Subject: entry-price robot vacuum cleaner

Hello,

We make small household goods on our own moulding presses and assembly lines, and buy in motors, batteries and electronics. Supermarket chains keep asking us for a round white robot vacuum cleaner for small flats, to keep dust and crumbs off hard floors between proper cleans. Plan on 200,000 a year. It should cost us no more than 8 US dollars to build. How each part is made, and by whom, is open. Our line prefers one common screw.

The owner puts it down in one closed room without stairs, on tile, laminate or wood with edges up to 1 mm. It needs no map and no app, but it must free itself from walls and furniture and travel at 0.2 m/s or more. It should sweep at least 20 mm beyond its side, towards the skirting board, draw with 200 Pa of suction, hold 40 ml of dust without dropping it again, and wipe the floor as it goes.

The body may be 260 mm across at most, and 320 mm over everything that turns or sticks out. Height is limited to 70 mm by low furniture, and mass to 650 g. On the shelf it should look related to the larger navigating robots.

The rating label is agreed: 3.7 V, 3.6 W, one hour per charge. It charges at 5 V from any USB supply, taking 0.5 A at most, through a lead we already stock. That lead has a 5.5 x 2.1 mm barrel plug, centre plus, with a grip 11.5 mm across. Nothing may turn while it is plugged in.

Dust, and whatever sweeps or wipes, must come out without tools. The battery must be replaceable with a household screwdriver, and must not come loose without one. IEC 60335-2-2 applies.

Please send us a design we can tool from.

Regards,
Product manager, floor care

## Design

Heights are from the floor; the front is +y.

**1. What the label leaves for the motors**

One hour at 3.6 W needs 3.6 Wh. At the 650 g limit the robot weighs 6.4 N. I estimate its running drag at 0.3 N, of which wiping takes 0.06 N. On 22 mm wheels that is 0.3 x 11 = 3.3 mN m at the axle. The brushes need about 3 mN m each, also an estimate.

**2. Getting away from a wall without sensors**

Two driven wheels with a bumper and a processor would steer better. They add a motor, switches and a controller to an 8-dollar product. A third motor of 0.45 A also adds 1.7 W, which breaks the 3.6 W label. A single motor on a fixed axle is cheaper still, but pushes at the wall for ever.

I choose one motor and a wheel unit that swivels endlessly. An upright shaft on the swivel axis carries a 10-tooth pinion, which drives a 16-tooth crown gear on the axle. Each newton of pull also tries to turn the unit, with 11 / 1.6 = 6.9 N mm. Tyre grip holds it straight up to an estimated 0.8 N of pull on a dusty floor and 1.4 N on a clean one, well above the 0.3 N drag. When the body is stopped, one tyre slips and the unit walks round to a free direction. The motor stays in the body, so no wire crosses the swivel.

**3. One motor for wheels and brushes**

- **Speed:** a worm gives 30 to 1 and the crown 1.6 to 1, so 48 in all. At 10,000 rpm the axle turns at 208 rpm: 208 / 60 x π x 22 = 240 mm/s.
- **Torque available:** 0.7 mN m x 30 x 0.4 efficiency = 8.4 mN m at the upright shaft.
- **Torque needed:** 3.3 / 1.6 = 2.1 for travel, and 2 x 3 / 2 = 3 for the brushes through 2 to 1 belts. That is 5.1 mN m.
- **To break the tyres' hold:** 6.9 x 1.4 = 9.7 mN m, or 12.7 with the brushes. The motor can rise to 44 at stall.

Two take-off gears turn the brushes in opposite directions, so both sweep inwards at the front. Each brush is 69 mm from its take-off. A gear chain over that distance needs several more wheels and jams solid on hair. A 1.2 mm round belt spans it in one piece, and slips.

**4. Reaching the skirting board**

The spindles stand at x = ±73, y = 32. The bristles reach about 65.6 mm, so they pass the 115 mm body radius by 73 + 65.6 - 115 = 23.6 mm at the side. The brush recesses reach 79.7 + 27 = 106.7 mm from the centre, and the flat floor ends at 107. That fixes the body at 230 mm. Using the full 260 mm would add 28% of plan area and plastic for nothing the brief asks.

**5. Suction within the height**

A powered floor roller would need another drive, so I use a bare slot of 57 x 7.5 mm. The air rises through a narrowing duct into the tray, passes the filter from above, enters the fan and leaves by the rear vents. At an estimated 1.6 l/s the slot sees 3.9 m/s (1,600,000 / 415 mm²) and the foot of the narrower chimney 5.4 m/s.

The fan lies under the tray. Its flat motor is 12.3 mm long. The drive's 25 mm motor, stood on end here, would raise everything by 12.7 mm and put the top at 73 mm. The 54 mm impeller at 9,000 rpm has a tip speed of 25 m/s, and ρu² is about 780 Pa; 200 Pa asks for a quarter of that. The shaft takes 0.8 mN m x 942 rad/s = 0.75 W, against 0.32 W of air power.

**6. Dust that stays in**

The inlet rises through the tray as a chimney to 41 mm. Below the filter's level the shelf alone holds about 24 ml. A sump round the chimney adds about 33 ml. A baffle stands between chimney and filter and serves as the grip. Foam rings seal the tray to duct, fan and lid.

**7. A cloth that doesn't lift the wheels**

A cloth fixed to the body would take load off the tyres at each raised edge. Mine hangs on a plate that floats 1.5 mm down and 1.4 mm up, and presses with its own weight, about 0.15 N. It lies 1.8 mm outside the brushes' sweep.

**8. Cell, charging and wires**

One 18650 cell holds 1.2 Ah x 3.7 V = 4.4 Wh. Stood upright its 69 mm would break the height limit, so it lies across the middle, behind a screwed door. Charging takes 0.4 A. The motors' return runs through the socket's break contact, so a plug in the socket stops both. The wall opening, 12 high and 13.6 wide, passes the lead's grip. Motor and cell leads have plugs, and clips hold the floor runs below the belts.

**9. A family look**

An empty turret gives the look of a navigating robot. It rises from the deck at 52 mm to 60.2 mm, which the limit allows.

**10. How the pieces are made**

At 200,000 a year, moulding puts posts, bearings and snaps into the pieces at no extra step.

- **Housing, air path, tray, door, cloth plate:** ABS, injection moulded, walls mostly 1.2 to 1.8 mm, with draft. The base needs no slides.
- **Gear case and cover, drive wheels, most gears, pulleys:** acetal, moulded; the upright shaft runs in plain bores of case and cover.
- **Worm, pinion, carrier, retainers:** PA6, so that worm and pinion run against a different plastic.
- **Impeller, free wheels, brush hubs:** PP; the hubs are moulded round their tufts.
- **Upright shaft and axle:** 3.5 mm steel wire, headed to 2.5 mm ends. The shoulders set the gears' places without gauges.
- **Filter, cloth, foam:** die-cut.
- **Tyres:** TPE, moulded. **Board:** FR4, etched and soldered.
- **Bought:** motors, cell, belts, tufts, switch, sockets, plugs, pins, washer, tape. There are 28 screws of one size, 2.3 x 8, and two M2 for the fan motor.

**Assembly**

1. Snap the free wheels into the base; fit duct, cell strap, lead socket and cloth plate.
2. Build the swivel unit on the gear case and lower it on to its well.
3. Add motor with worm, take-off gears and cover.
4. Drop in the brush pulleys, stretch the belts over them, and screw on the retainers.
5. Fit fan, board, plugs, button, cell and door.
6. Close the shell with six screws from below.
7. Add tray, filter, lid, brushes and cloth.

**Service**

The lid tips up and pulls out, then tray and filter lift out. Brushes pull off and the cloth peels off. One screw frees the cell door.

**Check against the brief**

- Body 260 mm: met, 230.
- Over everything 320 mm: met, about 277 with brushes turning.
- Height 70 mm: met, 60.2.
- Mass 650 g: about 500 g estimated; to be weighed.
- Speed 0.2 m/s: 0.24 calculated; to be tested under load.
- Sweep 20 mm beyond the side: met, 23.6.
- Edges of 1 mm: there is room, since the cloth rises 1.4 and the lowest hard point is 2.8 up; climbing them is to be tested. From rest the free wheels need 0.41 x 2.5 = 1 N of pull if they carry half of the 500 g, above the 0.8 N that holds the unit straight on dust. Momentum must carry them over; if it doesn't, they must grow from 27 to over 42 mm, and the tray above them must make room.
- Dust 40 ml: there is room for about 57 while the robot is level; how evenly it fills, and whether all of it stays in, is to be tested.
- 200 Pa, and escape from furniture: to be tested.
- Wiping: provided; the result is to be tested.
- Family look: the turret is there; whether it is enough is for you to judge.
- 3.7 V, 3.6 W, one hour: the motors take 2 x 0.45 x 3.7 = 3.3 W, and 4.4 / 3.6 = 1.2 h calculated; to be tested.
- Charging at 0.5 A or less, your lead, no motion when plugged in: the socket and its break contact suit this, and the charger is planned for 0.4 A; the board's circuit is still to be drawn and tested.
- Dust, brushes and cloth out by hand, cell behind one screw: met as drawn; the pull on the snaps is to be tested.
- One common screw: met but for the two M2.
- IEC 60335-2-2: to be tested.
- 8 dollars: not costed. The single drive motor, the belts, plastic bearings and lack of sensors serve it, but parts and labour must be priced before release.
- A design to tool from: not yet; tolerances and the board's circuit are missing.

**Trade-offs and what they leave open**

- It can't sense stairs, and it covers the room by chance.
- The travel drive has no slip clutch. At stall the crown's teeth carry 44 / 3.5 = 12.6 N until the motor's fuse trips. That bends a root with about 27 MPa; acetal yields near 65, but notch, heat and repeated stalls are still to be worked out. If the teeth fail, a clutch is needed.
- The worm's thrust goes into the motor's own bearing, with 44 / 7.5 = 5.9 N at stall. The motor's maker must confirm that, or the worm needs its own thrust bearing.
- The wheel unit isn't built to be stood on. Please tell me whether it must bear a foot; the unit would then have to spring upwards until stops on the base take the load.
- The cloth wipes lightly.

design.py (build123d, millimetres) builds the pieces and their assembly, and ends with product, the parts list, where each made piece names the folder of its shop programs. Its other words: bodies: what moves as one, the first standing still; joins: how the copies of a body hold; joints: a tree, each at 0 in the pose drawn; holds_by: the pair that keeps a setting, or hand, or load; lifted: off the floor for this move; stops: copies that meet at the end of a range; couples: gears, screws, belts and cables; rolls: how it runs on the floor; cables: drawn only; order: each copy with the way it comes from, and how far; show: about six seconds of the product at work; along: threaded on before the wire is fixed; in_place: wound, tied or threaded where it sits; limbs: a latch, tab or flap that bends as part of its piece; yearly: how many are made in a year; spec: the ratings, loads, sizes and flows of such a product; turn: leaves its place by turning; drives: what moves each axis. Part 1 of 3:

FILE: design.py
"""Round floor sweeper with a bump-and-go wheel unit, two belt-driven side brushes, a suction fan and a cloth.

The front is +y. Housing pieces are built about the body's axis, and heights named ..._Z count from the floor.
"""

import math

from build123d import *


# ---- Mouldings and screws
WALL = 1.8  # shell and base
THIN = 1.5  # inner mouldings
DRAFT, SLIGHT, SHUT_OFF = 1, 0.6, 4  # degrees: on walls, on ribs and in bores, and at openings in a wall
SCREW_D, SCREW_L, SCREW_HEAD = 2.3, 8, (4.4, 1.9)  # thread-forming pan head
PILOT_D, PILOT_DEEP, CLEAR_D = 1.85, 7.5, 2.8
BOSS_D, BOSS_CORE_D, SOCKET_D, SOCKET_H = 5.2, 2.4, 5.7, 1.2
PEG_D, PEG_HOLE_D = 2, 2.3
SHAFT_D, PRESS_D, RUN_D = 2, 1.96, 2.15  # motor shafts and bought pins, and the bores that grip them or run on them
STOCK_D, END_D = 3.5, 2.5  # the two made shafts and their reduced ends
GRIP, RUN_PLAY = 0.02, 0.12  # acetal hubs are only 1% tight, and a shallow straight knurl carries the torque; the knurls are drawn plain

# ---- Body
BODY_R = 115
BASE_Z, SEAM_Z, RIM_Z, DECK_Z = 6, 17, 49.6, 52  # heights
FLOOR_Z = BASE_Z + WALL
BASE_FLAT_R, BASE_FLANK_Z, LIP_H, LIP_T = 107, 14, 2.5, 1.2
RIM_EDGE = 1.5
GROOVE_R, GROOVE_W, GROOVE_DEEP = 104, 4, 1.5
NOTCH_R, NOTCH_Y, NOTCH_W, NOTCH_SLANT, NOTCH_DRAFT = 106, 8.2, 9.3, 20, 2
VENTS, VENT_PITCH, VENT_W, VENT_Z = 15, 5.6, 2.4, (22, 43)  # rear wall
VENT_PANEL, VENT_PANEL_DEEP = (88, 25, 2), 0.4  # the sunk field that the vents stand in
GRAIN_STEPS, GRAIN_W, GRAIN_DEEP = (2.2, 3.6, 1.6, 4.4, 2.8, 1.4, 3.8), 0.8, 0.06
SHELL_SCREWS = [(s * x, y) for x, y in ((46.5, 88.5), (96, 0), (52, -81.5)) for s in (1, -1)]
TOWER_Z, TOWER_D, TOWER_BORE, GUSSET = 38, 8.8, 5.6, (18, 1.1, 12)

# ---- Turret and button: cushion outlines as (width, side radius, corner radius)
TURRET, TURRET_TOP_W, TURRET_Y, TURRET_Z = (47, 43, 18), 37.5, 56, 59.6
CAP, CAP_SEAT_Z, CAP_Z, CAP_CROWN_R = (33.5, 40, 10), 58.2, 60.2, 400
CAP_OPENING, HOOK_W, HOOK_T, HOOK_BARB, HOOK_PLAY = 22, 6, 1.1, 0.55, 0.15
BUTTON, BUTTON_AT, BUTTON_GAP = (12.8, 16, 4), (31, 69.5), 0.4
BUTTON_Z, BUTTON_FLANGE_Z, BUTTON_FLANGE_T = 54, 49.7, 1.1

# ---- Lid
LID_R, LID_FRONT_Y, LID_FRONT_R, LID_CORNER, LID_GAP = 98.2, 14.8, 400, 6, 0.4
LID_UNDER_Z, LID_SEAT_Z = 50.4, 48.6
SCOOP_R, SCOOP_FLOOR_R, SCOOP_FLAT_R, SCOOP_BLEND = 11.5, 8.5, 5.5, 8
TAB_X, TAB_W, TAB_Y, TAB_TOP_Z, LID_PIVOT_Y = 85, 6, (21.5, 27.5), 50, 25
CATCH_Y, CATCH_W, CATCH_T, CATCH_BARB, CATCH_Z, CATCH_RELIEF = -95.5, 12, 1.4, 1.1, 38.3, 3
LID_RIB_X, LID_LIP_T, LID_LIP_H, LID_PAD_X, LID_PLAY = 40, 1.3, 6, 60, 0.1

# ---- Dust tray, filter and seals
TRAY_R, TRAY_W, TRAY_FRONT_Y, TRAY_CORNER, TRAY_WALL, TRAY_DRAFT, TRAY_GAP = 88, 156, 6, 12, 1.3, 2, 0.5
TRAY_RIM_Z, SHELF_Z, SUMP_Z, CHIMNEY_Z = 47.8, 35.4, 22, 41
SUMP = (142, 24, 7)
BAFFLE, BAFFLE_Y = (66, 1.6), -28
FILTER_R, FILTER_W, FILTER_Y, FILTER_CORNER, FILTER_RIBS = 83, 132, -36, 6, (-24, 24)  # it spans the tray's rear: 39 cm2 are open
FILTER_T, FILTER_PLAY, FILTER_HOLE_D, PLENUM_H = 0.5, 0.2, 36, 4  # open polyester fleece, 2.5 m/s at 200 Pa
FILTER_Z = SHELF_Z + TRAY_WALL + PLENUM_H
CHIMNEY_INSET = 1  # from the floor slot's edge
SEAL_W, SEAL_T, SEAL_SQUEEZE = 4, 3, 1  # soft polyurethane foam, about 2.5 kPa
LID_SEAL, LID_SEAL_T, SEAL_STEP_W, SEAL_STEP_Z = (2, -4), 4, 2.6, 46  # its edges from the tray's rim, which squeezes it by 1.4; its room in the shell

# ---- Underside
SLOT, SLOT_Y, SLOT_LIP_Z, SLOT_BAR, STRIP_Z = (57, 7.5), -10, 3, 1.2, 14.3  # 61 x 11 over its lip
STRIP_SCREWS = [(x, SLOT_Y - 11.5) for x in (-27, 0, 27)]
FREE_WHEELS, FREE_D, FREE_W, FREE_PIN_L = [(70, -57), (-70, -57)], 27, 12, 26
POCKET, DOME_R, DOME_Z = (14.4, 30.4, 28.6), 16.3, 4.8  # wheel pocket: width, length, top
PIN_THROAT, FINGER_X, FINGER_W, FINGER_T, FINGER_Z = 1.4, 11.4, 2.4, 1, 12.7  # two pairs of sprung fingers keep each wheel's pin in its seats
WELL_BEAD, OUTLET_RIBS, OUTLET_RIB = (1.6, 0.6), (-9, 0, 9), (1.1, 20, 3)
WIRE_CLIPS, CLIP, CLIP_GAP = [(42, -26), (42, -2), (45, 45), (38, 43)], (1.4, 4, 5), 1

# ---- Cloth, on a plate that rides on the floor by its own weight
CLOTH, CLOTH_Y, TAPE = (103, 46, 3), -54, (96, 38, 1.2)  # knitted microfibre with its pile
PLATE, PLATE_RIM_H, PLATE_PLAY, PLATE_FLOAT = (99, 41, 1.2), 0.6, 0.25, (-1.5, 1.4)
PLATE_Z = CLOTH[2] + 2 * TAPE[2]
PLATE_ROOF_Z = PLATE_Z + PLATE[2] + PLATE_FLOAT[1]
LEG_W, LEG_T, LEG_BARB, LEG_FLEX, GUIDE_Z = 12, 1.1, 0.8, 5, 13.5
GUIDE_W, GUIDE_PLAY = LEG_T + LEG_BARB + 0.5, PLATE_PLAY + 0.06
LEG_X = PLATE[0] / 2 + 2 * GUIDE_PLAY - GUIDE_W  # the inner face of a leg, which carries the barb

# ---- Cell and its door
CELL_D, CELL_L, CELL_X, CELL_Y, CELL_Z = 18.6, 69, -1.5, 23, 18.2  # 18650 with its protection board; the bay takes up to 18.9 x 70
BAY, BAY_Z, CELL_PAD = (70.4, 19.8), 17, (50, 10, 2)  # the foam pad presses the cell up into the strap
DOOR, DOOR_T, DOOR_GAP, DOOR_TAB = (88, 24), 1.6, 0.35, (8, 2.2)
DOOR_SCREW_X, DOOR_CUP_D, DOOR_CUP_Z = 39.6, 7.6, 9.8
STRAP_X, STRAP_WALL, STRAP_DRAFT, STRAP_Z, STRAP_ROOF_Z, STRAP_SPAN = (-42.5, 34.5), 1.2, 3, 18, 35.5, 28
SADDLE_X, SADDLE_GAP = 24, 7.2
LEAD_BACK, LEAD_FLANGE, LEAD_Z = 4, (7.5, 1), 39.8  # the in-line socket, which looks down at the door through the middle of the strap
STRAP_SCREWS = [(CELL_X, CELL_Y + s * STRAP_SPAN / 2) for s in (1, -1)]

# ---- Swivel unit
SWIVEL, WELL_D = (0, 66), 45
TYRE_D, TYRE_W, TYRE_STRETCH, WHEEL_D, TRACK, AXLE_L = 22, 4.5, 0.5, 17, 23, 27.8
AXLE_Z = TYRE_D / 2
AXLE_SEAT_L, CROWN_SEAT_L, WHEEL_HUB_D, WHEEL_CAP = 10, 6, 5.8, 1
CARRIER, CARRIER_DISC_D, CARRIER_Z, CARRIER_BOTTOM_Z, CARRIER_SCREW_Y = (16.4, 29.4, 4), 39, 23, 3.4, 10.5
BULGE, BULGE_X, BULGE_H = (7, 10, 1.5), -3.9, 0.6  # under the crown gear
AXLE_RELIEF = 0.2  # the cover stands back from the axle and the crown's hub, wherever its pilots let it sit
COLLAR_D, COLLAR_Z, WASHER = 7.9, 28.6, (8, 14, 1)
CUP_D, BUSH_Z, BIG_HUB_D = 8.7, (29, 32.3), 6.4  # the collar stands clear in a cup, under the upright shaft's bush
UPRIGHT_Z, UPRIGHT_L, UPRIGHT_PLAY, PINION_H = 14.7, 26.8, 0.2, 3.8
SHOULDER_Z = (UPRIGHT_Z + PINION_H, BUSH_Z[1] + UPRIGHT_PLAY)  # pinion and worm wheel are pressed home against these

# ---- Gear train: worm 30 to 1, crown 16 to 10, belts 2 to 1
MODULE, PRESSURE, TOOTH_THINNING, CENTRE_PLAY, WHEEL_TEETH = 0.5, 20, 0.05, 0.1, 30
PINION_MODULE, PINION_THINNING, PINION_SHIFT, PINION_ADDENDUM, PINION_TEETH, CROWN_TEETH = 0.7, 0.1, 0.3, 0.75, 10, 16
CROWN_TOOTH = [(5.35, 0.45, 1.05), (5.8, 0.54, 1.75), (6.6, 0.33, 2.05)]  # radius, thickness at the tip and at the root
CROWN_TIP, CROWN_ROOT, CROWN_BACK = -3.2, -4.55, -5.9  # from the swivel axis
CROWN_D, CROWN_PLAY = 13.5, (0.1, 0.15)  # play behind it, where the mesh pushes it, and at the hub's far end
WORM_D, WORM_L, WORM_TURNS, WORM_X = 5, 11.4, 4, -7.4
WORM_THINNING, WORM_PLAY = 0.1, 0.1  # room for its lead angle in the wheel's straight teeth, and for the play of the bearings
GEAR_CENTRES = MODULE * WHEEL_TEETH + CENTRE_PLAY
TAKE_OFF_ANGLES = (-60, 210)
WORM_WHEEL_H, TAKE_OFF_H, HUB_D, HUB_Z, TAKE_OFF_HUB_Z, TAKE_OFF_PIN_Z, TAKE_OFF_PIN_L = 3, 4, 5, 36.5, 32.2, 26.6, 16
BELT_D, BELT_Z, SMALL_PULLEY_D, LARGE_PULLEY_D, PULLEY_H, PULLEY_FLANGE = 1.2, 39.8, 10, 20, 4.2, 1.2
MOTOR_130, MOTOR_130_SHAFT, MOTOR_X, TERMINAL_Y = (20.1, 15.1, 25), 9, -9.8, 6.6  # can diameter, across flats, length
CASE_Z = CARRIER_Z + THIN + WASHER[2]
CASE_TOP_Z, COVER_DECK_Z, COVER_Z = CASE_Z + THIN, 37, 42.7
WORM_Y, WORM_Z = SWIVEL[1] + (MODULE * WHEEL_TEETH + WORM_D) / 2 + WORM_PLAY, CASE_TOP_Z + MOTOR_130[1] / 2
CASE_ROOMS = [(-40, 9.5, 64.8, 87.4), (-15, 17, 36, 76)]  # x from, x to, y from, y to
MOTOR_ROOMS = [(-40, -6.5, 64.8, 87.4), (-20, 9.5, 72, 87.4)]  # where the cover rises over motor and worm
CASE_EARS = [((29.5, 61), (16, 61)), ((17, 91), (8, 85)), ((-30, 94), (-30, 86)), ((-30, 58.5), (-30, 66))]  # screw, root
CASE_PEGS = [((-12, 92), (-12, 86)), ((21.5, 70), (16, 70))]
EAR_W, LUG_W = 8.4, 5

# ---- Side brushes
BRUSHES, BRUSH_ANGLE, BRUSH_R = [(73, 32), (-73, 32)], 80, 66
HUB_R, ARM_R, ARM_W = 8.7, 26, 4.8
ARM_H, ARM_Z, ARM_DROOP = 3.2, 8.1, 8  # the arms end 2.9 above the floor, and free bristles would reach 2 below it
TUFT_ROOT_R, TUFT_ROOT_W, TUFT_TIP_W, TUFT_T, TUFT_STRANDS = 13, 2.6, 15, 1.7, 9
HUB_BOTTOM_Z, HUB_TOP_Z = 3.1, 10.6
POST_W, POST_PLAY, POST_SLOT, POST_BARB, POST_BARB_Z, POST_ROOT_Z = 4, 0.15, 2, 0.4, 5.1, 10.7
RECESS_R, RECESS_TOP_R, RECESS_Z = 27, 23.5, 11.2
JOURNAL_D, JOURNAL_BORE, SPINDLE_D, SPINDLE_Z, RETAINER_Z, RETAINER_SPAN = 5.9, 6.15, 7.4, 16, 42.2, 34
RETAINER_SCREWS = [(x, y + s * RETAINER_SPAN / 2) for x, y in BRUSHES for s in (1, -1)]
TUFT_NECK_R = ARM_R + 0.5
TUFT_BEND = ARM_DROOP - math.degrees(math.asin((ARM_Z - TUFT_NECK_R * math.sin(math.radians(ARM_DROOP)) - TUFT_T / 2) / (BRUSH_R - TUFT_NECK_R)))

# ---- Fan
FAN, FAN_Z, FAN_SPLIT_Z, FAN_TOP_Z, FAN_MOTOR_Z = (0, -62), 19, 28.2, 32.7, 23
SPIRAL_R, SPIRAL_STEP, SPIRAL_TURN, OUTLET_Y, TONGUE_HEADING = 30, 3, (-75, 215), -45, -50
EYE_D, GRILLE_RING_R, GRILLE_SPOKES = 38, 10, 6
EYE_LIP_R, EYE_LIP_Z = (20.8, 22), 29.4  # it dips into the impeller's ring, against air that would short back
IMPELLER_D, VANES, VANE_T, VANE_R, VANE_SWEEP, DISC_R, IMPELLER_Z, SHROUD_Z = 54, 14, 1.2, 17.5, 24, 22, 21.2, 29.2
IMPELLER_CONE = [(2.4, 29.3), (11, 27), (14.6, 25.2), (19.5, IMPELLER_Z)]  # underside, clear of the motor's screws
IMPELLER_EYE = [(0, IMPELLER_Z), (DISC_R, IMPELLER_Z), (DISC_R + 0.7, SHROUD_Z + 3), (0, SHROUD_Z + 3)]  # what lies inside the ring
FAN_EARS = [(31, 26), (-33, 26), (29.5, -24), (-36.5, -27)]  # from the fan's axis
FAN_PEGS = [(36.5, 0), (-42.5, 0)]
MOTOR_300, MOTOR_300_SHAFT, MOTOR_300_HOLES, MOTOR_300_THREAD = (24.4, 12.3), 8, 17, 3  # can diameter and length; M2 holes apart, and deep
FAN_TERMINAL = (4, 14.5, 0.5 - MOTOR_300[1])  # the tabs' ends, beside the end cap
IMPELLER_TOP_Z = FAN_MOTOR_Z + MOTOR_300_SHAFT + 0.8
FAN_SCREWS = [(FAN[0] + x, FAN[1] + y) for x, y in FAN_EARS]

# ---- Board
BOARD_X, BOARD_Y, BOARD_R, BOARD_T, BOARD_TOP_Z = 22, (56, 83), 111.5, 1.6, 34
BOARD_Z = BOARD_TOP_Z - BOARD_T
BOARD_SCREWS, BOARD_PEGS = [(42, 78.5), (67, 61.5)], [(37, 59), (72.5, 79)]
SWITCH, SWITCH_STEM, SWITCH_OUT, SWITCH_TRAVEL, SWITCH_LATCHED = (8.5, 8.2), 3.3, 12.5, 2.5, 1.5
SWITCH_PINS, SWITCH_HOLE_D = [(x, y) for y in (-2.5, 2.5) for x in (-2.5, 0, 2.5)], 0.9
JACK_R, JACK_BEARING = 112.2, 39  # square to the wall and close behind it
JACK_HOLE = (12, 10.6)  # cored along x, it is 13.6 wide on the wall and passes a plug's grip of 11.5
JACK, JACK_FRONT, JACK_AXIS, JACK_MOUTH = (9, 14.5, 11), 13.7, 6.5, (6.4, 9.5)  # for a 5.5 x 2.1 barrel plug, centre plus
JACK_TABS, JACK_SLOT = [(0, 0, 0), (0, -6, 0), (4.7, -3, 90)], (3, 1)  # centre pin, sleeve, break contact
PH_PITCH, PH_HOLE_D, PH_TOP = 2, 0.75, 8  # JST PH
DRIVE_PLUG, FAN_PLUG, CELL_PLUG = (27.5, 79.8), (56, 62), (46, 62)
WIRE_D = 1.2  # 26 AWG


def polar(r, angle, centre=(0, 0)):
    return centre[0] + r * math.cos(math.radians(angle)), centre[1] + r * math.sin(math.radians(angle))


def lean(height, angle=DRAFT):
    return abs(height) * math.tan(math.radians(angle))


def bearing(a, b):
    return math.degrees(math.atan2(b[1] - a[1], b[0] - a[0]))


TAKE_OFFS = [polar(GEAR_CENTRES, TAKE_OFF_ANGLES[0], SWIVEL)]
TAKE_OFFS.append(polar(GEAR_CENTRES, TAKE_OFF_ANGLES[1], TAKE_OFFS[0]))
BELT_CENTRES = math.dist(TAKE_OFFS[0], BRUSHES[0])
JACK_PLACE = Location((*polar(JACK_R - JACK_FRONT, JACK_BEARING), 0), (0, 0, JACK_BEARING + 90))
UP = (Align.CENTER, Align.CENTER, Align.MIN)
CUT = Mode.SUBTRACT


# ---- Features: each adds to, or cuts from, the piece that is being built

def prism(sketch, z0, z1, angle=DRAFT, mode=Mode.ADD):
    """The sketch at height z0, drawn in by the draft angle on its way to z1."""
    for face in sketch.faces():
        with BuildPart() as body:
            extrude(Pos(0, 0, z0) * face, z1 - z0, dir=(0, 0, 1))
            if angle:
                draft([side for side in body.faces() if abs(side.normal_at().Z) < 0.5], Plane((0, 0, z0), z_dir=(0, 0, z1 - z0)), angle)
        add(body.part, mode=mode)


def turned(*profile, mode=Mode.ADD):
    """A profile of (radius, height) corners, revolved about z."""
    with BuildPart() as body:
        with BuildSketch(Plane.XZ):
            Polygon(*profile, align=None)
        revolve(axis=Axis.Z)
    add(body.part, mode=mode)


def pin(d, z0, z1, angle=0, mode=Mode.ADD):
    """A round of diameter d at height z0, which widens by the draft angle on its way to z1."""
    turned((0, z0), (d / 2, z0), (d / 2 + lean(z1 - z0, angle), z1), (0, z1), mode=mode)


def bore(d, mouth, end, chamfer_size=0.3, angle=0):
    """A hole with a lead-in at its mouth, which narrows by the draft angle."""
    step = math.copysign(chamfer_size, end - mouth)
    turned((0, mouth), (d / 2 + chamfer_size, mouth), (d / 2, mouth + step), (d / 2 - lean(end - mouth, angle), end), (0, end), mode=CUT)


def pilot(mouth, end):
    bore(PILOT_D, mouth, end, angle=SLIGHT)


def screw_post(top, under=BASE_Z, angle=DRAFT):
    """A boss on the base with a pilot hole; a tall one is cored out from below."""
    pin(BOSS_D, top, under + WALL / 2, angle)
    pilot(top, max(top - PILOT_DEEP, under + 1.2))
    if top - PILOT_DEEP - under > 4:
        pin(BOSS_CORE_D, top - PILOT_DEEP - 1.2, under, angle, CUT)


def peg(foot, top, d=PEG_D):
    turned((0, foot), (d / 2, foot), (d / 2, top - 0.3), (d / 2 - 0.3, top), (0, top))


def pulley_rim(d, inner_r):
    """A rim with a 60 degree groove for the round belt, which runs at diameter d."""
    floor, outer, half = (d - BELT_D) / 2, d / 2 + PULLEY_FLANGE, lean(BELT_D / 2, 30)
    side = [(inner_r, PULLEY_H / 2), (outer, PULLEY_H / 2), (outer, half + lean(outer - floor, 30)), (floor, half)]
    turned(*[(r, BELT_Z + z) for r, z in side], *[(r, BELT_Z - z) for r, z in reversed(side)])


# ---- Outlines

def block(w, h, r=0, at=(0, 0)):
    with BuildSketch() as outline:
        with Locations(at):
            RectangleRounded(w, h, r) if r else Rectangle(w, h)
    return outline.sketch


def stadium(length, width, at=(0, 0), angle=0):
    with BuildSketch() as outline:
        with Locations(at):
            SlotOverall(length, width, rotation=angle)
    return outline.sketch


def ears(pairs, width):
    """Round-ended tongues, each from its root out to its hole."""
    with BuildSketch() as outline:
        for hole, root in pairs:
            add(stadium(math.dist(hole, root) + width, width, ((hole[0] + root[0]) / 2, (hole[1] + root[1]) / 2), bearing(root, hole)))
    return outline.sketch


def cushion(size, grow=0, at=(0, 0)):
    """A square with bowed sides and large corner radii."""
    width, side_r, corner_r = size
    with BuildSketch() as outline:
        Circle(width)
        for angle in range(0, 360, 90):
            with Locations(Rot(0, 0, angle) * Pos(side_r - width / 2, 0)):
                Circle(side_r + grow, mode=Mode.INTERSECT)
        fillet(outline.vertices(), corner_r + grow)
    return Pos(*at) * outline.sketch


def notch_outline(grow=0):
    with BuildSketch() as outline:
        with Locations((NOTCH_R, NOTCH_Y)):
            Rectangle(40, NOTCH_W + 2 * grow, rotation=-NOTCH_SLANT)
        mirror(about=Plane.YZ)
        Circle(NOTCH_R - grow, mode=CUT)
    return outline.sketch


def notches(far_z, grow=0):
    """Both notches of the rim: narrowest at the seam, and opening toward far_z."""
    past = math.copysign(1, far_z - SEAM_Z)
    prism(notch_outline(grow + lean(far_z - SEAM_Z, NOTCH_DRAFT)), far_z, SEAM_Z - past * bool(grow), NOTCH_DRAFT, CUT)


def lid_outline(grow=0):
    with BuildSketch() as outline:
        with Locations(Rot(0, 0, 90)):
            Circle(LID_R + grow)
        with Locations((0, LID_FRONT_Y + LID_FRONT_R)):
            Circle(LID_FRONT_R - grow, mode=CUT)
        fillet(outline.vertices(), LID_CORNER + grow)
    return outline.sketch


def tray_outline(grow=0):
    with BuildSketch() as outline:
        with Locations(Rot(0, 0, 90)):
            Circle(TRAY_R + grow)
        with Locations((0, TRAY_FRONT_Y + grow)):
            Rectangle(TRAY_W + 2 * grow, 2 * TRAY_R, align=(Align.CENTER, Align.MAX), mode=Mode.INTERSECT)
        fillet(outline.vertices(), TRAY_CORNER + grow)
    return outline.sketch


def filter_outline(grow=0):
    with BuildSketch() as outline:
        with Locations(Rot(0, 0, 90)):
            Circle(FILTER_R + grow)
        with Locations((0, FILTER_Y + grow)):
            Rectangle(FILTER_W + 2 * grow, FILTER_R, align=(Align.CENTER, Align.MAX), mode=Mode.INTERSECT)
        fillet(outline.vertices(), FILTER_CORNER + grow)
    return outline.sketch


def slot_outline(grow=0):
    return stadium(SLOT[0] + 2 * grow, SLOT[1] + 2 * grow, (0, SLOT_Y))


def tray_form(grow, top, mode=Mode.ADD):
    """The tray's outside with its sump, larger all round by grow."""
    side = grow + lean(top - TRAY_RIM_Z, TRAY_DRAFT) * (1 if top > TRAY_RIM_Z else -1)
    drop = min(grow, 0) if grow <= TRAY_GAP else grow - TRAY_GAP
    prism(tray_outline(side), top, SHELF_Z - drop, TRAY_DRAFT, mode)
    prism(block(SUMP[0] + 2 * grow, SUMP[1] + 2 * grow, SUMP[2] + grow, (0, SLOT_Y)), SHELF_Z - drop, SUMP_Z - drop, TRAY_DRAFT, mode)


def case_outline(grow=0, rooms=CASE_ROOMS):
    with BuildSketch() as outline:
        for x0, x1, y0, y1 in rooms:
            add(block(x1 - x0, y1 - y0, at=((x0 + x1) / 2, (y0 + y1) / 2)))
        fillet(outline.vertices(), 3.5)
        if grow:
            offset(amount=grow)
    return outline.sketch


def spiral_outline(grow=0):
    """The fan's scroll: four arcs about the corners of a small square, then the outlet."""
    h = SPIRAL_STEP / 2
    centres, turns = [(h, h), (-h, h), (-h, -h), (h, -h)], [SPIRAL_TURN[0], 0, 90, 180, SPIRAL_TURN[1]]
    radii = [SPIRAL_R + k * SPIRAL_STEP for k in range(4)]
    tongue, end = polar(radii[0], turns[0], centres[0]), polar(radii[3], turns[4], centres[3])
    run = lambda p, heading: polar((OUTLET_Y - 12 - p[1]) / math.sin(math.radians(heading)), heading, p)
    with BuildSketch() as outline:
        with BuildLine():
            for centre, radius, a, b in zip(centres, radii, turns, turns[1:]):
                CenterArc(centre, radius, a, b - a)
            Polyline(end, run(end, turns[4] + 90), run(tongue, TONGUE_HEADING), tongue)
        make_face()
        fillet(outline.vertices().sort_by_distance(tongue)[0], THIN + 0.5)
        if grow:
            offset(amount=grow, kind=Kind.INTERSECTION)
    return outline.sketch


def gear_outline(teeth, module=MODULE, thinning=TOOTH_THINNING, shift=0, addendum=1):
    """Involute teeth, the first of them on +x."""
    pitch, angle = module * teeth / 2, math.radians(PRESSURE)
    base, tip, root = pitch * math.cos(angle), pitch + (addendum + shift) * module, pitch - (1.25 - shift) * module
    thick = module * (math.pi / 2 + 2 * shift * math.tan(angle)) - thinning
    involute = lambda a: math.tan(a) - a
    half = lambda r: math.degrees(thick / 2 / pitch + involute(angle) - involute(math.acos(min(base / r, 1))))
    with BuildSketch() as outline:
        with BuildLine():
            for k in range(teeth):
                a, b = 360 * k / teeth, 360 * (k + 1) / teeth
                for s in (-1, 1):
                    Line(polar(root, a + s * half(root)), polar(base, a + s * half(base)))
                    ThreePointArc(*[polar(r, a + s * half(r)) for r in (base, (base + tip) / 2, tip)])
                Line(polar(tip, a - half(tip)), polar(tip, a + half(tip)))
                Line(polar(root, a + half(root)), polar(root, b - half(root)))
        make_face()
    return outline.sketch


# ---- Housing

def turret_form(inset, mode=Mode.ADD):
    slope = math.degrees(math.atan2((TURRET[0] - TURRET_TOP_W) / 2, TURRET_Z - DECK_Z))
    foot, top = DECK_Z - inset - 0.5, (CAP_SEAT_Z - inset if inset else TURRET_Z)
    grow = lean(DECK_Z - foot, slope) - inset / math.cos(math.radians(slope))
    prism(cushion(TURRET, grow, (0, TURRET_Y)), foot, top, slope, mode)


def grain():
    """The brushed lines, which end in the groove round the deck."""
    places = [GRAIN_STEPS[0] / 2 - LID_R]
    while places[-1] < LID_R - max(GRAIN_STEPS):
        places.append(places[-1] + GRAIN_STEPS[len(places) % len(GRAIN_STEPS)])
    with BuildPart() as lines:
        with BuildSketch(Plane.XZ):
            with Locations(*[(x, DECK_Z) for x in places]):
                Polygon((0, -GRAIN_DEEP), (0.75 * GRAIN_W, GRAIN_DEEP / 2), (-0.75 * GRAIN_W, GRAIN_DEEP / 2), align=None)
        extrude(amount=BODY_R, both=True)
        pin(2 * GROOVE_R, DECK_Z - 1, DECK_Z + 1, mode=Mode.INTERSECT)
    return lines.part


def vent_cutters():
    face = Plane((0, 0, sum(VENT_Z) / 2), x_dir=(1, 0, 0), z_dir=(0, -1, 0))
    with BuildPart() as cutters:
        extrude(face * block(*VENT_PANEL), BODY_R + 2)
        pin(2 * (BODY_R - VENT_PANEL_DEEP), SEAM_Z, DECK_Z, -DRAFT, CUT)
        with BuildSketch(face):
            with GridLocations(VENT_PITCH, 0, VENTS, 1):
                SlotOverall(VENT_Z[1] - VENT_Z[0], VENT_W, rotation=90)
        extrude(amount=BODY_R + 2)
        pin(2 * (BODY_R - WALL - 1.5), 0, DECK_Z, mode=CUT)
    return cutters.part


def jack_cutter(length=16):
    x, y = polar(BODY_R - lean(BOARD_TOP_Z + JACK_AXIS - SEAM_Z) - WALL / 2, JACK_BEARING)
    with BuildPart() as cutter:
        with BuildSketch(Plane.YZ.offset(x - 7)):
            with Locations((y, BOARD_TOP_Z + JACK_AXIS)):
                SlotOverall(*JACK_HOLE, rotation=90)
        extrude(amount=length)
    return cutter.part


def tab_slots():
    with BuildPart() as slots:
        for s in (1, -1):
            prism(block(TAB_W + 1, TAB_Y[1] - TAB_Y[0] + 1.5, at=(s * TAB_X, sum(TAB_Y) / 2 + 1.5)), LID_SEAT_Z - WALL, DECK_Z - WALL)
    return slots.part


def scoop():
    """The dished finger scoop behind the lid."""
    with BuildPart() as dish:
        with BuildSketch(Plane.XZ):
            with BuildLine():
                RadiusArc((SCOOP_FLAT_R, LID_SEAT_Z), (SCOOP_R, DECK_Z), -SCOOP_BLEND)
                Polyline((SCOOP_R, DECK_Z), (SCOOP_R, DECK_Z + 1), (0, DECK_Z + 1), (0, LID_SEAT_Z), (SCOOP_FLAT_R, LID_SEAT_Z))
            make_face()
        revolve(axis=Axis.Z)
    return dish.part


def make_top_shell():
    top_r, groove_out = BODY_R - lean(RIM_Z - SEAM_Z), GROOVE_R + GROOVE_W / 2
    under_deck, under_groove = DECK_Z - WALL, DECK_Z - GROOVE_DEEP - WALL
    with BuildPart() as room:
        turned((0, SEAM_Z), (BODY_R - WALL, SEAM_Z), (top_r - WALL, RIM_Z - WALL), (groove_out + 1.5, under_deck - 0.5), (groove_out - 0.5, under_groove),
               (LID_R, under_groove), (LID_R - 2, under_deck), (0, under_deck))  # the thick ring under the groove leads the melt round
        notches(DECK_Z, WALL)
        turret_form(WALL)
        prism(lid_outline(LID_GAP + WALL), DECK_Z, LID_SEAT_Z - WALL, mode=CUT)
        with Locations((0, -LID_R)):
            turned((0, DECK_Z), (SCOOP_R + WALL, DECK_Z), (SCOOP_FLOOR_R - 1, LID_SEAT_Z - WALL), (0, LID_SEAT_Z - WALL), mode=CUT)
        tray_form(TRAY_GAP + WALL, LID_SEAT_Z, CUT)
        prism(tray_outline(SEAL_STEP_W + THIN), LID_SEAT_Z, SEAL_STEP_Z - WALL, mode=CUT)
    with BuildPart() as shell:
        with BuildSketch(Plane.XZ) as section:
            Polygon((0, SEAM_Z), (BODY_R, SEAM_Z), (top_r, RIM_Z), (groove_out, DECK_Z), (0, DECK_Z), align=None)
            fillet(section.vertices().sort_by_distance((top_r, RIM_Z))[0], RIM_EDGE)
            with Locations((GROOVE_R, DECK_Z + 0.6)):
                Circle(GROOVE_DEEP + 0.6, mode=CUT)
        revolve(axis=Axis.Z)
        notches(DECK_Z + 1)
        prism(cushion(TURRET, 0.5, (0, TURRET_Y)), DECK_Z, DECK_Z - 0.3, 30, CUT)  # line round the turret's foot
        turret_form(0)
        fillet(shell.edges().group_by(Axis.Z)[-1], 1.6)
        add(room.part, mode=CUT)
        # seat for the turret cap, with a collar that its hooks catch under
        prism(cushion(CAP, 0.15, (0, TURRET_Y)), TURRET_Z, CAP_SEAT_Z, 0, CUT)
        prism(block(CAP_OPENING + 2 * THIN + 0.4, CAP_OPENING + 2 * THIN + 0.4, 3.5, (0, TURRET_Y)), CAP_SEAT_Z - 1, DECK_Z)
        prism(block(CAP_OPENING + 0.2, CAP_OPENING + 0.2, 2, (0, TURRET_Y)), CAP_SEAT_Z, DECK_Z, mode=CUT)
        prism(cushion(BUTTON, BUTTON_GAP, BUTTON_AT), DECK_Z, under_deck, 0, CUT)
        # screw bosses
        for at in SHELL_SCREWS:
            roof = under_groove if at[1] > LID_PIVOT_Y else LID_SEAT_Z - WALL
            with Locations(at):
                pin(BOSS_D, TOWER_Z, roof + WALL - 0.1, DRAFT)
                pilot(TOWER_Z, roof)
        # lid recess, finger scoop, tab slots, and the sleeve under whose end the catch clicks
        prism(lid_outline(LID_GAP + 0.05), DECK_Z, LID_SEAT_Z, mode=CUT)
        with Locations((0, -LID_R)):
            add(scoop(), mode=CUT)
        add(tab_slots(), mode=CUT)
        for wall, mode in ((1.2, Mode.ADD), (0, CUT)):
            prism(block(CATCH_W + 2.3 + 2 * wall, 3.6 + 2 * wall, at=(0, CATCH_Y + 1.1)), LID_SEAT_Z, CATCH_Z, CATCH_RELIEF, mode)
        # well for the tray, open to the duct and the fan
        tray_form(TRAY_GAP, LID_SEAT_Z, CUT)
        prism(tray_outline(SEAL_STEP_W), LID_SEAT_Z, SEAL_STEP_Z, mode=CUT)
        prism(slot_outline(SEAL_W - 0.5), SUMP_Z, SUMP_Z - WALL, 0, CUT)
        with Locations(FAN):
            pin(FILTER_HOLE_D + 2 * SEAL_W + 1, SHELF_Z - WALL, SHELF_Z, mode=CUT)
        add([vent_cutters(), jack_cutter()], mode=CUT)
        with BuildPart(mode=CUT):
            add(grain())
            prism(cushion(TURRET, 0.25, (0, TURRET_Y)), DECK_Z - 1, DECK_Z + 1, 0, CUT)
    return shell.part


def wheel_pocket(grow):
    with BuildPart() as pocket:
        prism(block(POCKET[0] + 2 * grow, POCKET[1] + 2 * grow), DOME_Z if not grow else BASE_Z + 1, POCKET[2] + grow, 2)
        fillet(pocket.edges().group_by(Axis.Z)[-1].filter_by(Axis.X), FREE_D / 2 + grow)
        fillet([e for e in pocket.edges() if abs(e.center().X) > 1 and e.center().Z > BASE_Z + 2], 1.5 + grow)
    return pocket.part


PIN_WAY = [(1.6, DOME_Z), (1.25, FLOOR_Z), (1.1, FINGER_Z - 1.8)]  # half widths of the lead-in for a free wheel's pin
PIN_RAMP = [(PIN_THROAT / 2 + 0.02, FINGER_Z - 0.4), (PIN_THROAT / 2, FINGER_Z)]
PIN_STOP_X = FREE_PIN_L / 2 + 0.6


def pin_slot():
    """The way in for a free wheel's pin: open seats in the pocket's walls, and beyond them the throat between the fingers."""
    axle, seat_r = FREE_D / 2, SHAFT_D / 2 + 0.02
    both_sides = lambda side: [*side, *[(-y, z) for y, z in reversed(side)]]
    with BuildPart() as seats:
        with BuildSketch(Plane.YZ):
            Polygon(*both_sides([*PIN_WAY[1:], (seat_r, axle)]), align=None)
            with Locations((0, axle)):
                Circle(seat_r)
        extrude(amount=PIN_STOP_X, both=True)
        add(wheel_pocket(WALL), mode=Mode.INTERSECT)
    with BuildPart() as slot:
        with BuildSketch(Plane.YZ):
            Polygon(*both_sides(PIN_WAY + PIN_RAMP), align=None)
        extrude(amount=FREE_PIN_L, both=True)
        prism(block(2 * PIN_STOP_X + 2 * lean(FINGER_Z - DOME_Z), 8), DOME_Z, FINGER_Z, mode=Mode.INTERSECT)
        add(seats.part)
    return slot.part


def pin_fingers():
    """Four fingers that stand free on the floor and lean in under the pin, and a stop at each of its ends."""
    inner = PIN_WAY[1:] + PIN_RAMP
    with BuildPart() as fingers:
        with BuildSketch(Plane.YZ):
            Polygon(*inner, *[(y + FINGER_T, z) for y, z in reversed(inner)], align=None)
            mirror(about=Plane.YZ)
        extrude(amount=FREE_PIN_L, both=True)
        prism(block(FINGER_W, 8, at=(FINGER_X, 0)), FLOOR_Z, FINGER_Z, mode=Mode.INTERSECT)
        prism(block(1.4, 4.4, at=(PIN_STOP_X + 0.7, 0)), FLOOR_Z, FREE_D / 2 + 1.2)
        mirror(about=Plane.YZ)
    return fingers.part


def plate_guides(grow, z0, z1, mode):
    """Round each leg of the cloth plate, with room outboard for it to spring."""
    with Locations((0, CLOTH_Y)), GridLocations(PLATE[0] + 2 * GUIDE_PLAY - GUIDE_W, 0, 2, 1):
        prism(block(GUIDE_W + 2 * grow, LEG_W + 2 * (PLATE_PLAY + grow)), z0, z1, SLIGHT, mode)


def bay_room():
    """The bay above the door's rebate, with the notch at one end that takes the cell's leads and the door's tab."""
    end, notch, rebate = -DOOR[0] / 2, DOOR_TAB[0] + 0.8, BASE_Z + DOOR_T
    with BuildPart() as room:
        prism(block(BAY[0] + 0.2, BAY[1] + 0.2, 1, (CELL_X, CELL_Y)), BAY_Z, rebate, SLIGHT)
        prism(block(12, notch + 0.2, at=(end + 6 - DOOR_TAB[1] - 0.6, CELL_Y)), BAY_Z, FLOOR_Z, SLIGHT)
        prism(block(12, notch, at=(end + 6 - DOOR_GAP, CELL_Y)), FLOOR_Z, rebate, 0)
    return room.part


def make_base():
    flank_r, lip_r = BODY_R - lean(SEAM_Z - BASE_FLANK_Z, 2), BODY_R - WALL - 0.25
    with BuildPart() as room:
        turned((0, FLOOR_Z), (BASE_FLAT_R - 0.8, FLOOR_Z), (lip_r - LIP_T - 0.1, BASE_FLANK_Z - 0.7), (lip_r - LIP_T, SEAM_Z), (0, SEAM_Z))
        notches(BASE_Z, WALL)
    with BuildPart() as lip:
        turned((lip_r - LIP_T, SEAM_Z), (lip_r, SEAM_Z), (lip_r - 0.05, SEAM_Z + LIP_H - 0.4), (lip_r - 0.45, SEAM_Z + LIP_H), (lip_r - LIP_T + 0.05, SEAM_Z + LIP_H))
        prism(notch_outline(WALL + 0.5), SEAM_Z, SEAM_Z + LIP_H, 0, CUT)
    with BuildPart() as base:
        turned((0, BASE_Z), (BASE_FLAT_R, BASE_Z), (flank_r, BASE_FLANK_Z), (BODY_R, SEAM_Z), (0, SEAM_Z))
        notches(BASE_Z - 1)
        add(room.part, mode=CUT)
        add(lip.part)
        # towers for the six shell screws
        for at in SHELL_SCREWS:
            with BuildPart():
                with BuildSketch(Plane((*at, FLOOR_Z), x_dir=(*polar(1, bearing((0, 0), at) + 90), 0), z_dir=(*at, 0))):
                    Trapezoid(GUSSET[0], GUSSET[2], 66, align=(Align.CENTER, Align.MIN))
                extrude(amount=GUSSET[1], both=True)
                prism(Pos(*at) * Rot(0, 0, bearing((0, 0), at)) * block(GUSSET[1], 2 * GUSSET[0]), FLOOR_Z, TOWER_Z, SLIGHT, Mode.INTERSECT)
        with Locations(*SHELL_SCREWS):
            pin(TOWER_D, TOWER_Z + SOCKET_H, BASE_Z + 1, DRAFT)
            pin(TOWER_BORE, TOWER_Z - WALL, BASE_Z, DRAFT, CUT)
            bore(SOCKET_D, TOWER_Z + SOCKET_H, TOWER_Z)
            pin(CLEAR_D, TOWER_Z - WALL, TOWER_Z, mode=CUT)
        # well for the swivel unit
        with Locations(SWIVEL):
            pin(WELL_D + 2 * WALL - 2 * lean(CASE_Z - BASE_Z), CASE_Z, BASE_Z + 1, DRAFT)
            pin(WELL_D + 2 * WELL_BEAD[0], BASE_Z - WELL_BEAD[1], BASE_Z, 20)
            pin(WELL_D - 2 * lean(CASE_Z - BASE_Z), CASE_Z, BASE_Z - WELL_BEAD[1], DRAFT, CUT)
        # brush recesses with the spindles' lower bearings
        with Locations(*BRUSHES):
            turned((0, BASE_Z + 1), (RECESS_R + 1.5, BASE_Z + 1), (RECESS_TOP_R + 0.7, RECESS_Z + WALL), (0, RECESS_Z + WALL))
            turned((0, BASE_Z), (RECESS_R, BASE_Z), (RECESS_TOP_R, RECESS_Z), (0, RECESS_Z), mode=CUT)
            pin(JOURNAL_BORE + 2 * WALL, SPINDLE_Z, RECESS_Z + 1, DRAFT)
            bore(JOURNAL_BORE, SPINDLE_Z, RECESS_Z, 0.5)
        with Locations(*RETAINER_SCREWS):
            screw_post(RETAINER_Z, RECESS_Z, 2.5)
        # cell bay with the rebate, screw boss and tab slot of its door
        prism(block(DOOR[0] + 2 * WALL + 0.6, DOOR[1] + 2 * WALL + 0.6, 3, (0, CELL_Y)), FLOOR_Z - 0.5, BASE_Z + DOOR_T + WALL)
        prism(block(BAY[0] + 2 * THIN, BAY[1] + 2 * THIN, 2.5, (CELL_X, CELL_Y)), FLOOR_Z, BAY_Z, SLIGHT)
        with Locations((DOOR_SCREW_X, CELL_Y)):
            pin(DOOR_CUP_D + 2 * WALL, DOOR_CUP_Z + THIN, FLOOR_Z, DRAFT)
            pin(BOSS_D, DOOR_CUP_Z + PILOT_DEEP + 1.2, DOOR_CUP_Z, DRAFT)
            pin(DOOR_CUP_D + 0.8, DOOR_CUP_Z, BASE_Z, DRAFT, CUT)
            pilot(DOOR_CUP_Z, DOOR_CUP_Z + PILOT_DEEP)
        with Locations(*STRAP_SCREWS):
            screw_post(STRAP_Z)
        prism(block(DOOR[0] + 2 * DOOR_GAP, DOOR[1] + 2 * DOOR_GAP, 1.5, (0, CELL_Y)), BASE_Z, BASE_Z + DOOR_T, 0, CUT)
        add(bay_room(), mode=CUT)
        # suction slot with its lip, bars and collar
        prism(slot_outline(THIN + 0.2), FLOOR_Z - 0.5, STRIP_Z)
        prism(slot_outline(THIN + 0.2), BASE_Z, SLOT_LIP_Z, 10)
        prism(slot_outline(), STRIP_Z, BASE_Z, mode=CUT)
        prism(slot_outline(), SLOT_LIP_Z, BASE_Z, mode=CUT)
        with BuildSketch() as bars:
            with Locations((0, SLOT_Y)):
                Rectangle(SLOT[0] + 1, SLOT_BAR)
                with GridLocations(SLOT[0] / 3, 0, 3, 1):
                    Rectangle(SLOT_BAR, SLOT[1] + 1)
        extrude(Pos(0, 0, BASE_Z) * bars.sketch, THIN)
        with Locations(*STRIP_SCREWS):
            screw_post(STRIP_Z)
        # domed pockets for the free wheels
        with Locations(*FREE_WHEELS):
            pin(2 * DOME_R, DOME_Z, BASE_Z, 45)
            add([wheel_pocket(WALL), pin_fingers()])
            add(wheel_pocket(0), mode=CUT)
            add(pin_slot(), mode=CUT)
        # ribs under the fan's outlet
        for x in OUTLET_RIBS:
            prism(stadium(OUTLET_RIB[1], OUTLET_RIB[0], (x, FAN[1] + OUTLET_Y + 2 + OUTLET_RIB[1] / 2), 90), FLOOR_Z, FLOOR_Z + OUTLET_RIB[2])
        # posts for gear case, fan and board, and clips that pinch the wires
        for places, top in (([hole for hole, _ in CASE_EARS], CASE_Z), (FAN_SCREWS, FAN_SPLIT_Z - THIN), (BOARD_SCREWS, BOARD_Z)):
            with Locations(*places):
                screw_post(top)
        with Locations(*BOARD_PEGS):
            pin(3.4, BOARD_Z, FLOOR_Z - 0.5, SLIGHT)
            peg(BOARD_Z, BOARD_TOP_Z + 1)
        with Locations(*[(x + s * (CLIP_GAP + CLIP[0]) / 2, y) for x, y in WIRE_CLIPS for s in (1, -1)]):
            prism(block(*CLIP[:2]), FLOOR_Z, FLOOR_Z + CLIP[2], SLIGHT)
        # pocket and guides in which the cloth plate floats
        prism(block(PLATE[0] + 1.4 + 2 * THIN, PLATE[1] + 1.4 + 2 * THIN, 4.7, (0, CLOTH_Y)), FLOOR_Z, PLATE_ROOF_Z + THIN, 3)
        plate_guides(1.3, PLATE_ROOF_Z + THIN, GUIDE_Z, Mode.ADD)
        prism(block(PLATE[0] + 1.4, PLATE[1] + 1.4, 3.2, (0, CLOTH_Y)), BASE_Z, PLATE_ROOF_Z, 3, CUT)
        plate_guides(0, PLATE_ROOF_Z, GUIDE_Z, CUT)
        with Locations(*FAN_SCREWS[:2]):
            pin(BOSS_CORE_D, FAN_SPLIT_Z - THIN - PILOT_DEEP - 1.2, BASE_Z, DRAFT, CUT)
    return base.part


def make_turret_cap():
    height, reach, face = CAP_Z - CAP_SEAT_Z, CAP_SEAT_Z - DECK_Z + HOOK_PLAY, CAP_OPENING / 2 - 0.05
    with BuildPart() as cap:
        prism(cushion(CAP), 0, height + 1, 0)
        with Locations((0, 0, height - CAP_CROWN_R)):
            Sphere(CAP_CROWN_R, rotation=(90, 90, 0), mode=Mode.INTERSECT)
        fillet(cap.faces().filter_by(GeomType.SPHERE).edges(), 0.7)
        with BuildPart() as hook:
            with BuildSketch(Plane.XZ):
                Polygon((face, 0), (face - 0.1, -reach), (face + HOOK_BARB - 0.1, -reach), (face + HOOK_BARB - 0.1, -reach - 0.5), (face - 0.4, -reach - 2),
                        (face - HOOK_T + 0.05, -reach - 2), (face - HOOK_T - 0.1, 0), align=None)
            extrude(amount=HOOK_W, both=True)
            prism(block(2 * CAP_OPENING, HOOK_W), 0, -reach - 2, mode=Mode.INTERSECT)
            mirror(about=Plane.YZ)
    return cap.part


def make_button():
    """Its origin is the top of the switch's stem."""
    top, flange = BUTTON_Z - BOARD_TOP_Z - SWITCH_OUT, BUTTON_FLANGE_Z - BOARD_TOP_Z - SWITCH_OUT
    with BuildPart() as button:
        prism(cushion(BUTTON), flange, top)
        fillet(button.edges().group_by(Axis.Z)[-1], 0.7)
        prism(cushion(BUTTON, 1.3), flange, flange - BUTTON_FLANGE_T, 0)
        prism(cushion(BUTTON, -1.2), flange - BUTTON_FLANGE_T, top - 1.3, mode=CUT)
        prism(block(SWITCH_STEM + 2.4, SWITCH_STEM + 2.4, 1), top - 1.3, -1.6)
        prism(block(SWITCH_STEM - 0.06, SWITCH_STEM - 0.06), -1.6, 0, 0, CUT)
        prism(block(SWITCH_STEM + 0.5, SWITCH_STEM + 0.5), -1.6, -1.3, 43, CUT)
        pin(2.2, top - 1.3, 0, DRAFT, CUT)
        with BuildSketch(Plane.XY.offset(top)):  # sunk on-off sign
            Circle(3.6)
            Circle(2.7, mode=CUT)
            with Locations((0, 3)):
                Rectangle(3, 3, mode=CUT)
            with Locations((0, 2.4)):
                SlotOverall(4.4, 0.9, rotation=90)
        extrude(amount=-0.2, mode=CUT)
    return button.part

def make_lid():
    with BuildPart() as lid:
        prism(lid_outline(), LID_SEAT_Z, DECK_Z)
        fillet(lid.edges().group_by(Axis.Z)[-1], 0.5)
        add(grain(), mode=CUT)
        prism(lid_outline(-1.3), LID_SEAT_Z, LID_UNDER_Z, mode=CUT)
        prism(block(2 * SCOOP_FLOOR_R, 6, at=(0, -LID_R)), LID_SEAT_Z, LID_UNDER_Z, 0, CUT)  # room for a fingernail
        prism(tray_outline(LID_SEAL[1] - 0.3), LID_UNDER_Z, LID_UNDER_Z - LID_LIP_H, SLIGHT)  # lip inside the seal, which keeps the lid from bowing
        prism(tray_outline(LID_SEAL[1] - 0.3 - LID_LIP_T), LID_UNDER_Z - LID_LIP_H, LID_UNDER_Z, SLIGHT, CUT)
        with BuildSketch() as pads:  # they keep the lid back, and so the catch in mesh
            add(lid_outline(LID_GAP - LID_PLAY))
            add(lid_outline(-1), mode=CUT)
            add(block(4, 8, at=(LID_PAD_X, LID_FRONT_Y + 4)), mode=Mode.INTERSECT)
            mirror(about=Plane.YZ)
        prism(pads.sketch, LID_SEAT_Z, TAB_TOP_Z, 0)
        for s in (1, -1):
            prism(block(1, 62, at=(s * LID_RIB_X, -34)), LID_UNDER_Z, LID_SEAT_Z)
            prism(block(TAB_W, TAB_Y[1] - TAB_Y[0], 1, (s * TAB_X, sum(TAB_Y) / 2)), LID_SEAT_Z, TAB_TOP_Z, 0)
            prism(block(TAB_W, 2, at=(s * TAB_X, TAB_Y[0] + 1)), TAB_TOP_Z, LID_UNDER_Z, 0)
        with BuildPart():  # catch: both flanks of its barb are ramps
            with BuildSketch(Plane.YZ):
                Polygon((CATCH_Y - 0.1, LID_UNDER_Z), (CATCH_Y, CATCH_Z + 0.1), (CATCH_Y - CATCH_BARB, CATCH_Z - 0.7), (CATCH_Y - CATCH_BARB, CATCH_Z - 1), (CATCH_Y + 0.2, CATCH_Z - 2.8),
                        (CATCH_Y + CATCH_T - 0.25, CATCH_Z - 2.8), (CATCH_Y + CATCH_T - 0.1, LID_UNDER_Z), align=None)
            extrude(amount=CATCH_W, both=True)
            prism(block(CATCH_W, 8, at=(0, CATCH_Y)), LID_UNDER_Z, CATCH_Z - 3, mode=Mode.INTERSECT)
    return lid.part


def make_battery_door():
    end, top = -DOOR[0] / 2, BASE_Z + DOOR_T
    with BuildPart() as door:
        prism(block(*DOOR, 1.3, (0, CELL_Y)), top, BASE_Z, 3)
        prism(block(1.6, DOOR_TAB[0], at=(end + 0.8, CELL_Y)), top, FLOOR_Z + 0.2, 0)
        prism(block(DOOR_TAB[1] + 1.6, DOOR_TAB[0], at=(end + 0.8 - DOOR_TAB[1] / 2, CELL_Y)), FLOOR_Z + 0.1, FLOOR_Z + 1.4, 0)
        with Locations((CELL_X, CELL_Y)), GridLocations(0, CELL_D - 2.4, 1, 2):  # ribs beside the cell
            prism(stadium(CELL_L - 6, 1.1), top, top + 3)
        with Locations((DOOR_SCREW_X, CELL_Y)):
            pin(DOOR_CUP_D, DOOR_CUP_Z, top, DRAFT)
            pin(SCREW_HEAD[0] + 0.6, DOOR_CUP_Z - THIN, BASE_Z, DRAFT, CUT)
            pin(CLEAR_D, BASE_Z, DOOR_CUP_Z, mode=CUT)
        prism(stadium(11, 1.4, (DOOR_SCREW_X - 8, CELL_Y), 90), BASE_Z, BASE_Z + 0.6, 0, CUT)  # nail groove
    return door.part


def socket_window():
    """Through the strap's roof, and on between its hooks up to their barbs."""
    with BuildPart() as window:
        for size, angle, mode in (((6, ph_width(3) + 0.4), SLIGHT, Mode.ADD), ((4.8, BAY[1]), SHUT_OFF, Mode.INTERSECT)):
            prism(block(*size, at=(CELL_X, CELL_Y)), STRAP_ROOF_Z, LEAD_Z + LEAD_BACK + 0.1, angle, mode)
    return window.part


def make_cell_strap():
    """A hood over the cell. It keeps the slack of the cell's lead, and fingers at the door, away from the belts."""
    roof, back, half = STRAP_ROOF_Z + STRAP_WALL, LEAD_Z + LEAD_BACK + 0.1, ph_width(3) / 2 + 0.1
    outline = lambda grow: block(STRAP_X[1] - STRAP_X[0] + 2 * grow, BAY[1] + 2 * grow, 2 + grow, (sum(STRAP_X) / 2, CELL_Y))
    with BuildPart() as saddle:  # a V, parted in the middle for the lead
        with BuildSketch(Plane.YZ):
            apex, side = CELL_Z + CELL_D / math.sqrt(2), BAY[1] / 2 + 1
            Polygon((SADDLE_GAP / 2, apex - SADDLE_GAP / 2), (side, apex - side), (side, STRAP_ROOF_Z), (SADDLE_GAP / 2 - 0.15, STRAP_ROOF_Z), align=None)
            mirror(about=Plane.YZ)
        extrude(amount=1, both=True)
        prism(block(1.2, 2 * CELL_D), STRAP_ROOF_Z, STRAP_Z, SLIGHT, Mode.INTERSECT)
    with BuildPart() as room:
        prism(outline(0), STRAP_Z, STRAP_ROOF_Z, STRAP_DRAFT)
        with Locations((CELL_X, CELL_Y)), GridLocations(2 * SADDLE_X, 0, 2, 1):
            add(saddle.part, mode=CUT)
    with BuildPart() as hooks:
        with BuildSketch(Plane.YZ):
            Polygon((half - 0.6, roof), (half + 1.3, roof), (half + 1.05, back + 2), (half + 0.3, back + 2), (half - 0.6, back + 0.4), align=None)
            mirror(about=Plane.YZ)
        extrude(amount=5, both=True)
        prism(block(4.4, 2 * CELL_D), roof, back + 2, SHUT_OFF, Mode.INTERSECT)
    with BuildPart() as strap:
        prism(outline(STRAP_WALL), STRAP_Z, roof, STRAP_DRAFT)
        fillet(strap.edges().group_by(Axis.Z)[-1], 1)
        prism(stadium(STRAP_SPAN + 6.4, 8, (CELL_X, CELL_Y), 90), STRAP_Z, STRAP_Z + THIN, 0)
        add(room.part, mode=CUT)
        with Locations(*STRAP_SCREWS):
            pin(CLEAR_D, STRAP_Z, STRAP_Z + THIN, mode=CUT)
        with Locations((CELL_X, CELL_Y)):
            add(hooks.part)
        add(socket_window(), mode=CUT)
    return strap.part


def make_cell_pad():
    with BuildPart() as pad:
        prism(block(*CELL_PAD[:2], 1), 0, CELL_PAD[2], 0)
    return pad.part


# ---- Air path

def make_inlet_duct():
    """It narrows from the floor slot to the tray's chimney, so that the air gains speed as it rises."""
    top = SUMP_Z - SEAL_T + SEAL_SQUEEZE
    narrowing = math.degrees(math.atan2(CHIMNEY_INSET - 0.1, top - STRIP_Z))
    with BuildPart() as duct:
        with BuildSketch() as strip:
            add(slot_outline(3.2))
            add(block(SLOT[0] + 6, 15, 3.5, (0, SLOT_Y - 7.7)))
        prism(strip.sketch, STRIP_Z, STRIP_Z + THIN, 0)
        prism(slot_outline(3.2), STRIP_Z, STRIP_Z - 1.2, 0)  # skirt round the base's collar
        prism(slot_outline(THIN + 0.3), STRIP_Z - 1.2, STRIP_Z, 0, CUT)
        prism(slot_outline(THIN - 0.3), STRIP_Z + THIN, top, narrowing)
        prism(slot_outline(-0.1), STRIP_Z, top, narrowing, CUT)
        with Locations(*STRIP_SCREWS):
            pin(CLEAR_D, STRIP_Z, STRIP_Z + THIN, mode=CUT)
    return duct.part


def make_dust_tray():
    shelf = SHELF_Z + TRAY_WALL
    with BuildPart() as tray:
        tray_form(0, TRAY_RIM_Z)
        tray_form(-TRAY_WALL, TRAY_RIM_Z, CUT)
        for floor in (shelf, SUMP_Z + TRAY_WALL):
            fillet(tray.faces().filter_by(Plane.XY).filter_by_position(Axis.Z, floor - 0.1, floor + 0.1)[0].outer_wire().edges(), 0.8)
        prism(slot_outline(TRAY_WALL - CHIMNEY_INSET), SUMP_Z + 0.5, CHIMNEY_Z)  # the chimney keeps the dust from falling back
        prism(slot_outline(-CHIMNEY_INSET), SUMP_Z, CHIMNEY_Z, mode=CUT)
        prism(stadium(*BAFFLE, (0, BAFFLE_Y)), shelf, TRAY_RIM_Z - 2, SLIGHT)  # baffle, and grip to lift the tray by
        prism(filter_outline(), shelf, FILTER_Z)  # the filter lies on this wall, above the dust and over a plenum
        prism(filter_outline(-TRAY_WALL), FILTER_Z, shelf, mode=CUT)
        with Locations(FAN):
            pin(FILTER_HOLE_D, SHELF_Z, shelf, mode=CUT)
            for angle in (0, 90):
                prism(stadium(FILTER_HOLE_D + 3, THIN, angle=angle), SHELF_Z, shelf, 0)
    return tray.part


def make_filter():
    with BuildPart() as felt:
        prism(filter_outline(), 0, FILTER_T, 0)
    return felt.part


def make_filter_frame():
    """The filter is glued under it, and its skirt goes over the tray's wall. The lid keeps it down by its two grips."""
    thick, grip, middle = 1.4, LID_UNDER_Z - 0.2 - FILTER_Z - FILTER_T, (FILTER_Y - FILTER_R) / 2
    with BuildSketch() as web:
        add(filter_outline(FILTER_PLAY + 1.2))
        add(filter_outline(-2.5), mode=CUT)
        for x in FILTER_RIBS:
            add(block(THIN + 0.3, FILTER_R + FILTER_Y, at=(x, middle)))
        add(filter_outline(FILTER_PLAY + 1.2), mode=Mode.INTERSECT)
    with BuildPart() as frame:
        prism(web.sketch, 0, thick, 0)
        prism(filter_outline(FILTER_PLAY + 1.2), 0, -2.8, 0)
        prism(filter_outline(FILTER_PLAY + lean(2.8, 3)), -2.8, 0, 3, CUT)
        for x in FILTER_RIBS:
            prism(stadium(14, THIN, (x, middle), 90), thick, grip)
    return frame.part


def foam_ring(outer, inner, thick=SEAL_T):
    with BuildPart() as ring:
        prism(outer, 0, thick, 0)
        prism(inner, 0, thick, 0, CUT)
    return ring.part


def make_lid_seal():
    return foam_ring(*map(tray_outline, LID_SEAL), LID_SEAL_T)


def make_duct_seal():
    return foam_ring(*[stadium(SLOT[0] + 2 * grow, SLOT[1] + 2 * grow) for grow in (SEAL_W - CHIMNEY_INSET, -CHIMNEY_INSET)])


def make_fan_seal():
    with BuildPart() as ring:
        Cylinder(FILTER_HOLE_D / 2 + SEAL_W, SEAL_T, align=UP)
        Cylinder(FILTER_HOLE_D / 2, SEAL_T, align=UP, mode=CUT)
    return ring.part


def fan_half(far_z):
    """Half of the scroll, from the split to far_z, with its ears and lugs."""
    way = math.copysign(1, far_z - FAN_SPLIT_Z)
    roots = lambda places, inward: [(p, polar(math.hypot(*p) - inward, bearing((0, 0), p))) for p in places]
    prism(spiral_outline(THIN), FAN_SPLIT_Z, far_z)
    prism(ears(roots(FAN_EARS, 8), EAR_W), FAN_SPLIT_Z, FAN_SPLIT_Z + way * THIN, 0)
    prism(ears(roots(FAN_PEGS, 5), LUG_W), FAN_SPLIT_Z, FAN_SPLIT_Z + way * THIN, 0)
    prism(spiral_outline(), FAN_SPLIT_Z, far_z - way * THIN, mode=CUT)
    prism(block(200, 200, at=(0, OUTLET_Y + 100)), FAN_SPLIT_Z, far_z, SHUT_OFF, Mode.INTERSECT)
    with Locations(*FAN_EARS):
        pin(CLEAR_D, FAN_SPLIT_Z, FAN_SPLIT_Z + way * THIN, mode=CUT)


def make_fan_housing():
    under_ear = FAN_SPLIT_Z - THIN
    with BuildPart() as housing:
        fan_half(FAN_Z)
        pin(MOTOR_300[0] + 0.4 + 2 * THIN, FAN_MOTOR_Z + THIN, FAN_Z + 1, DRAFT)  # cup over the motor
        pin(MOTOR_300[0] + 0.4, FAN_MOTOR_Z, FAN_Z, DRAFT, CUT)
        bore(6.15, FAN_MOTOR_Z, FAN_MOTOR_Z + THIN)
        with GridLocations(MOTOR_300_HOLES, 0, 2, 1):
            pin(2.4, FAN_MOTOR_Z, FAN_MOTOR_Z + THIN, mode=CUT)
        with Locations(*FAN_PEGS):
            peg(FAN_SPLIT_Z, FAN_SPLIT_Z + 2.5)
        with Locations(*FAN_EARS[1::2]):  # sockets that place it on two of the posts
            pin(EAR_W - 0.4, under_ear - SOCKET_H, under_ear)
            bore(SOCKET_D, under_ear - SOCKET_H, under_ear)
    return housing.part
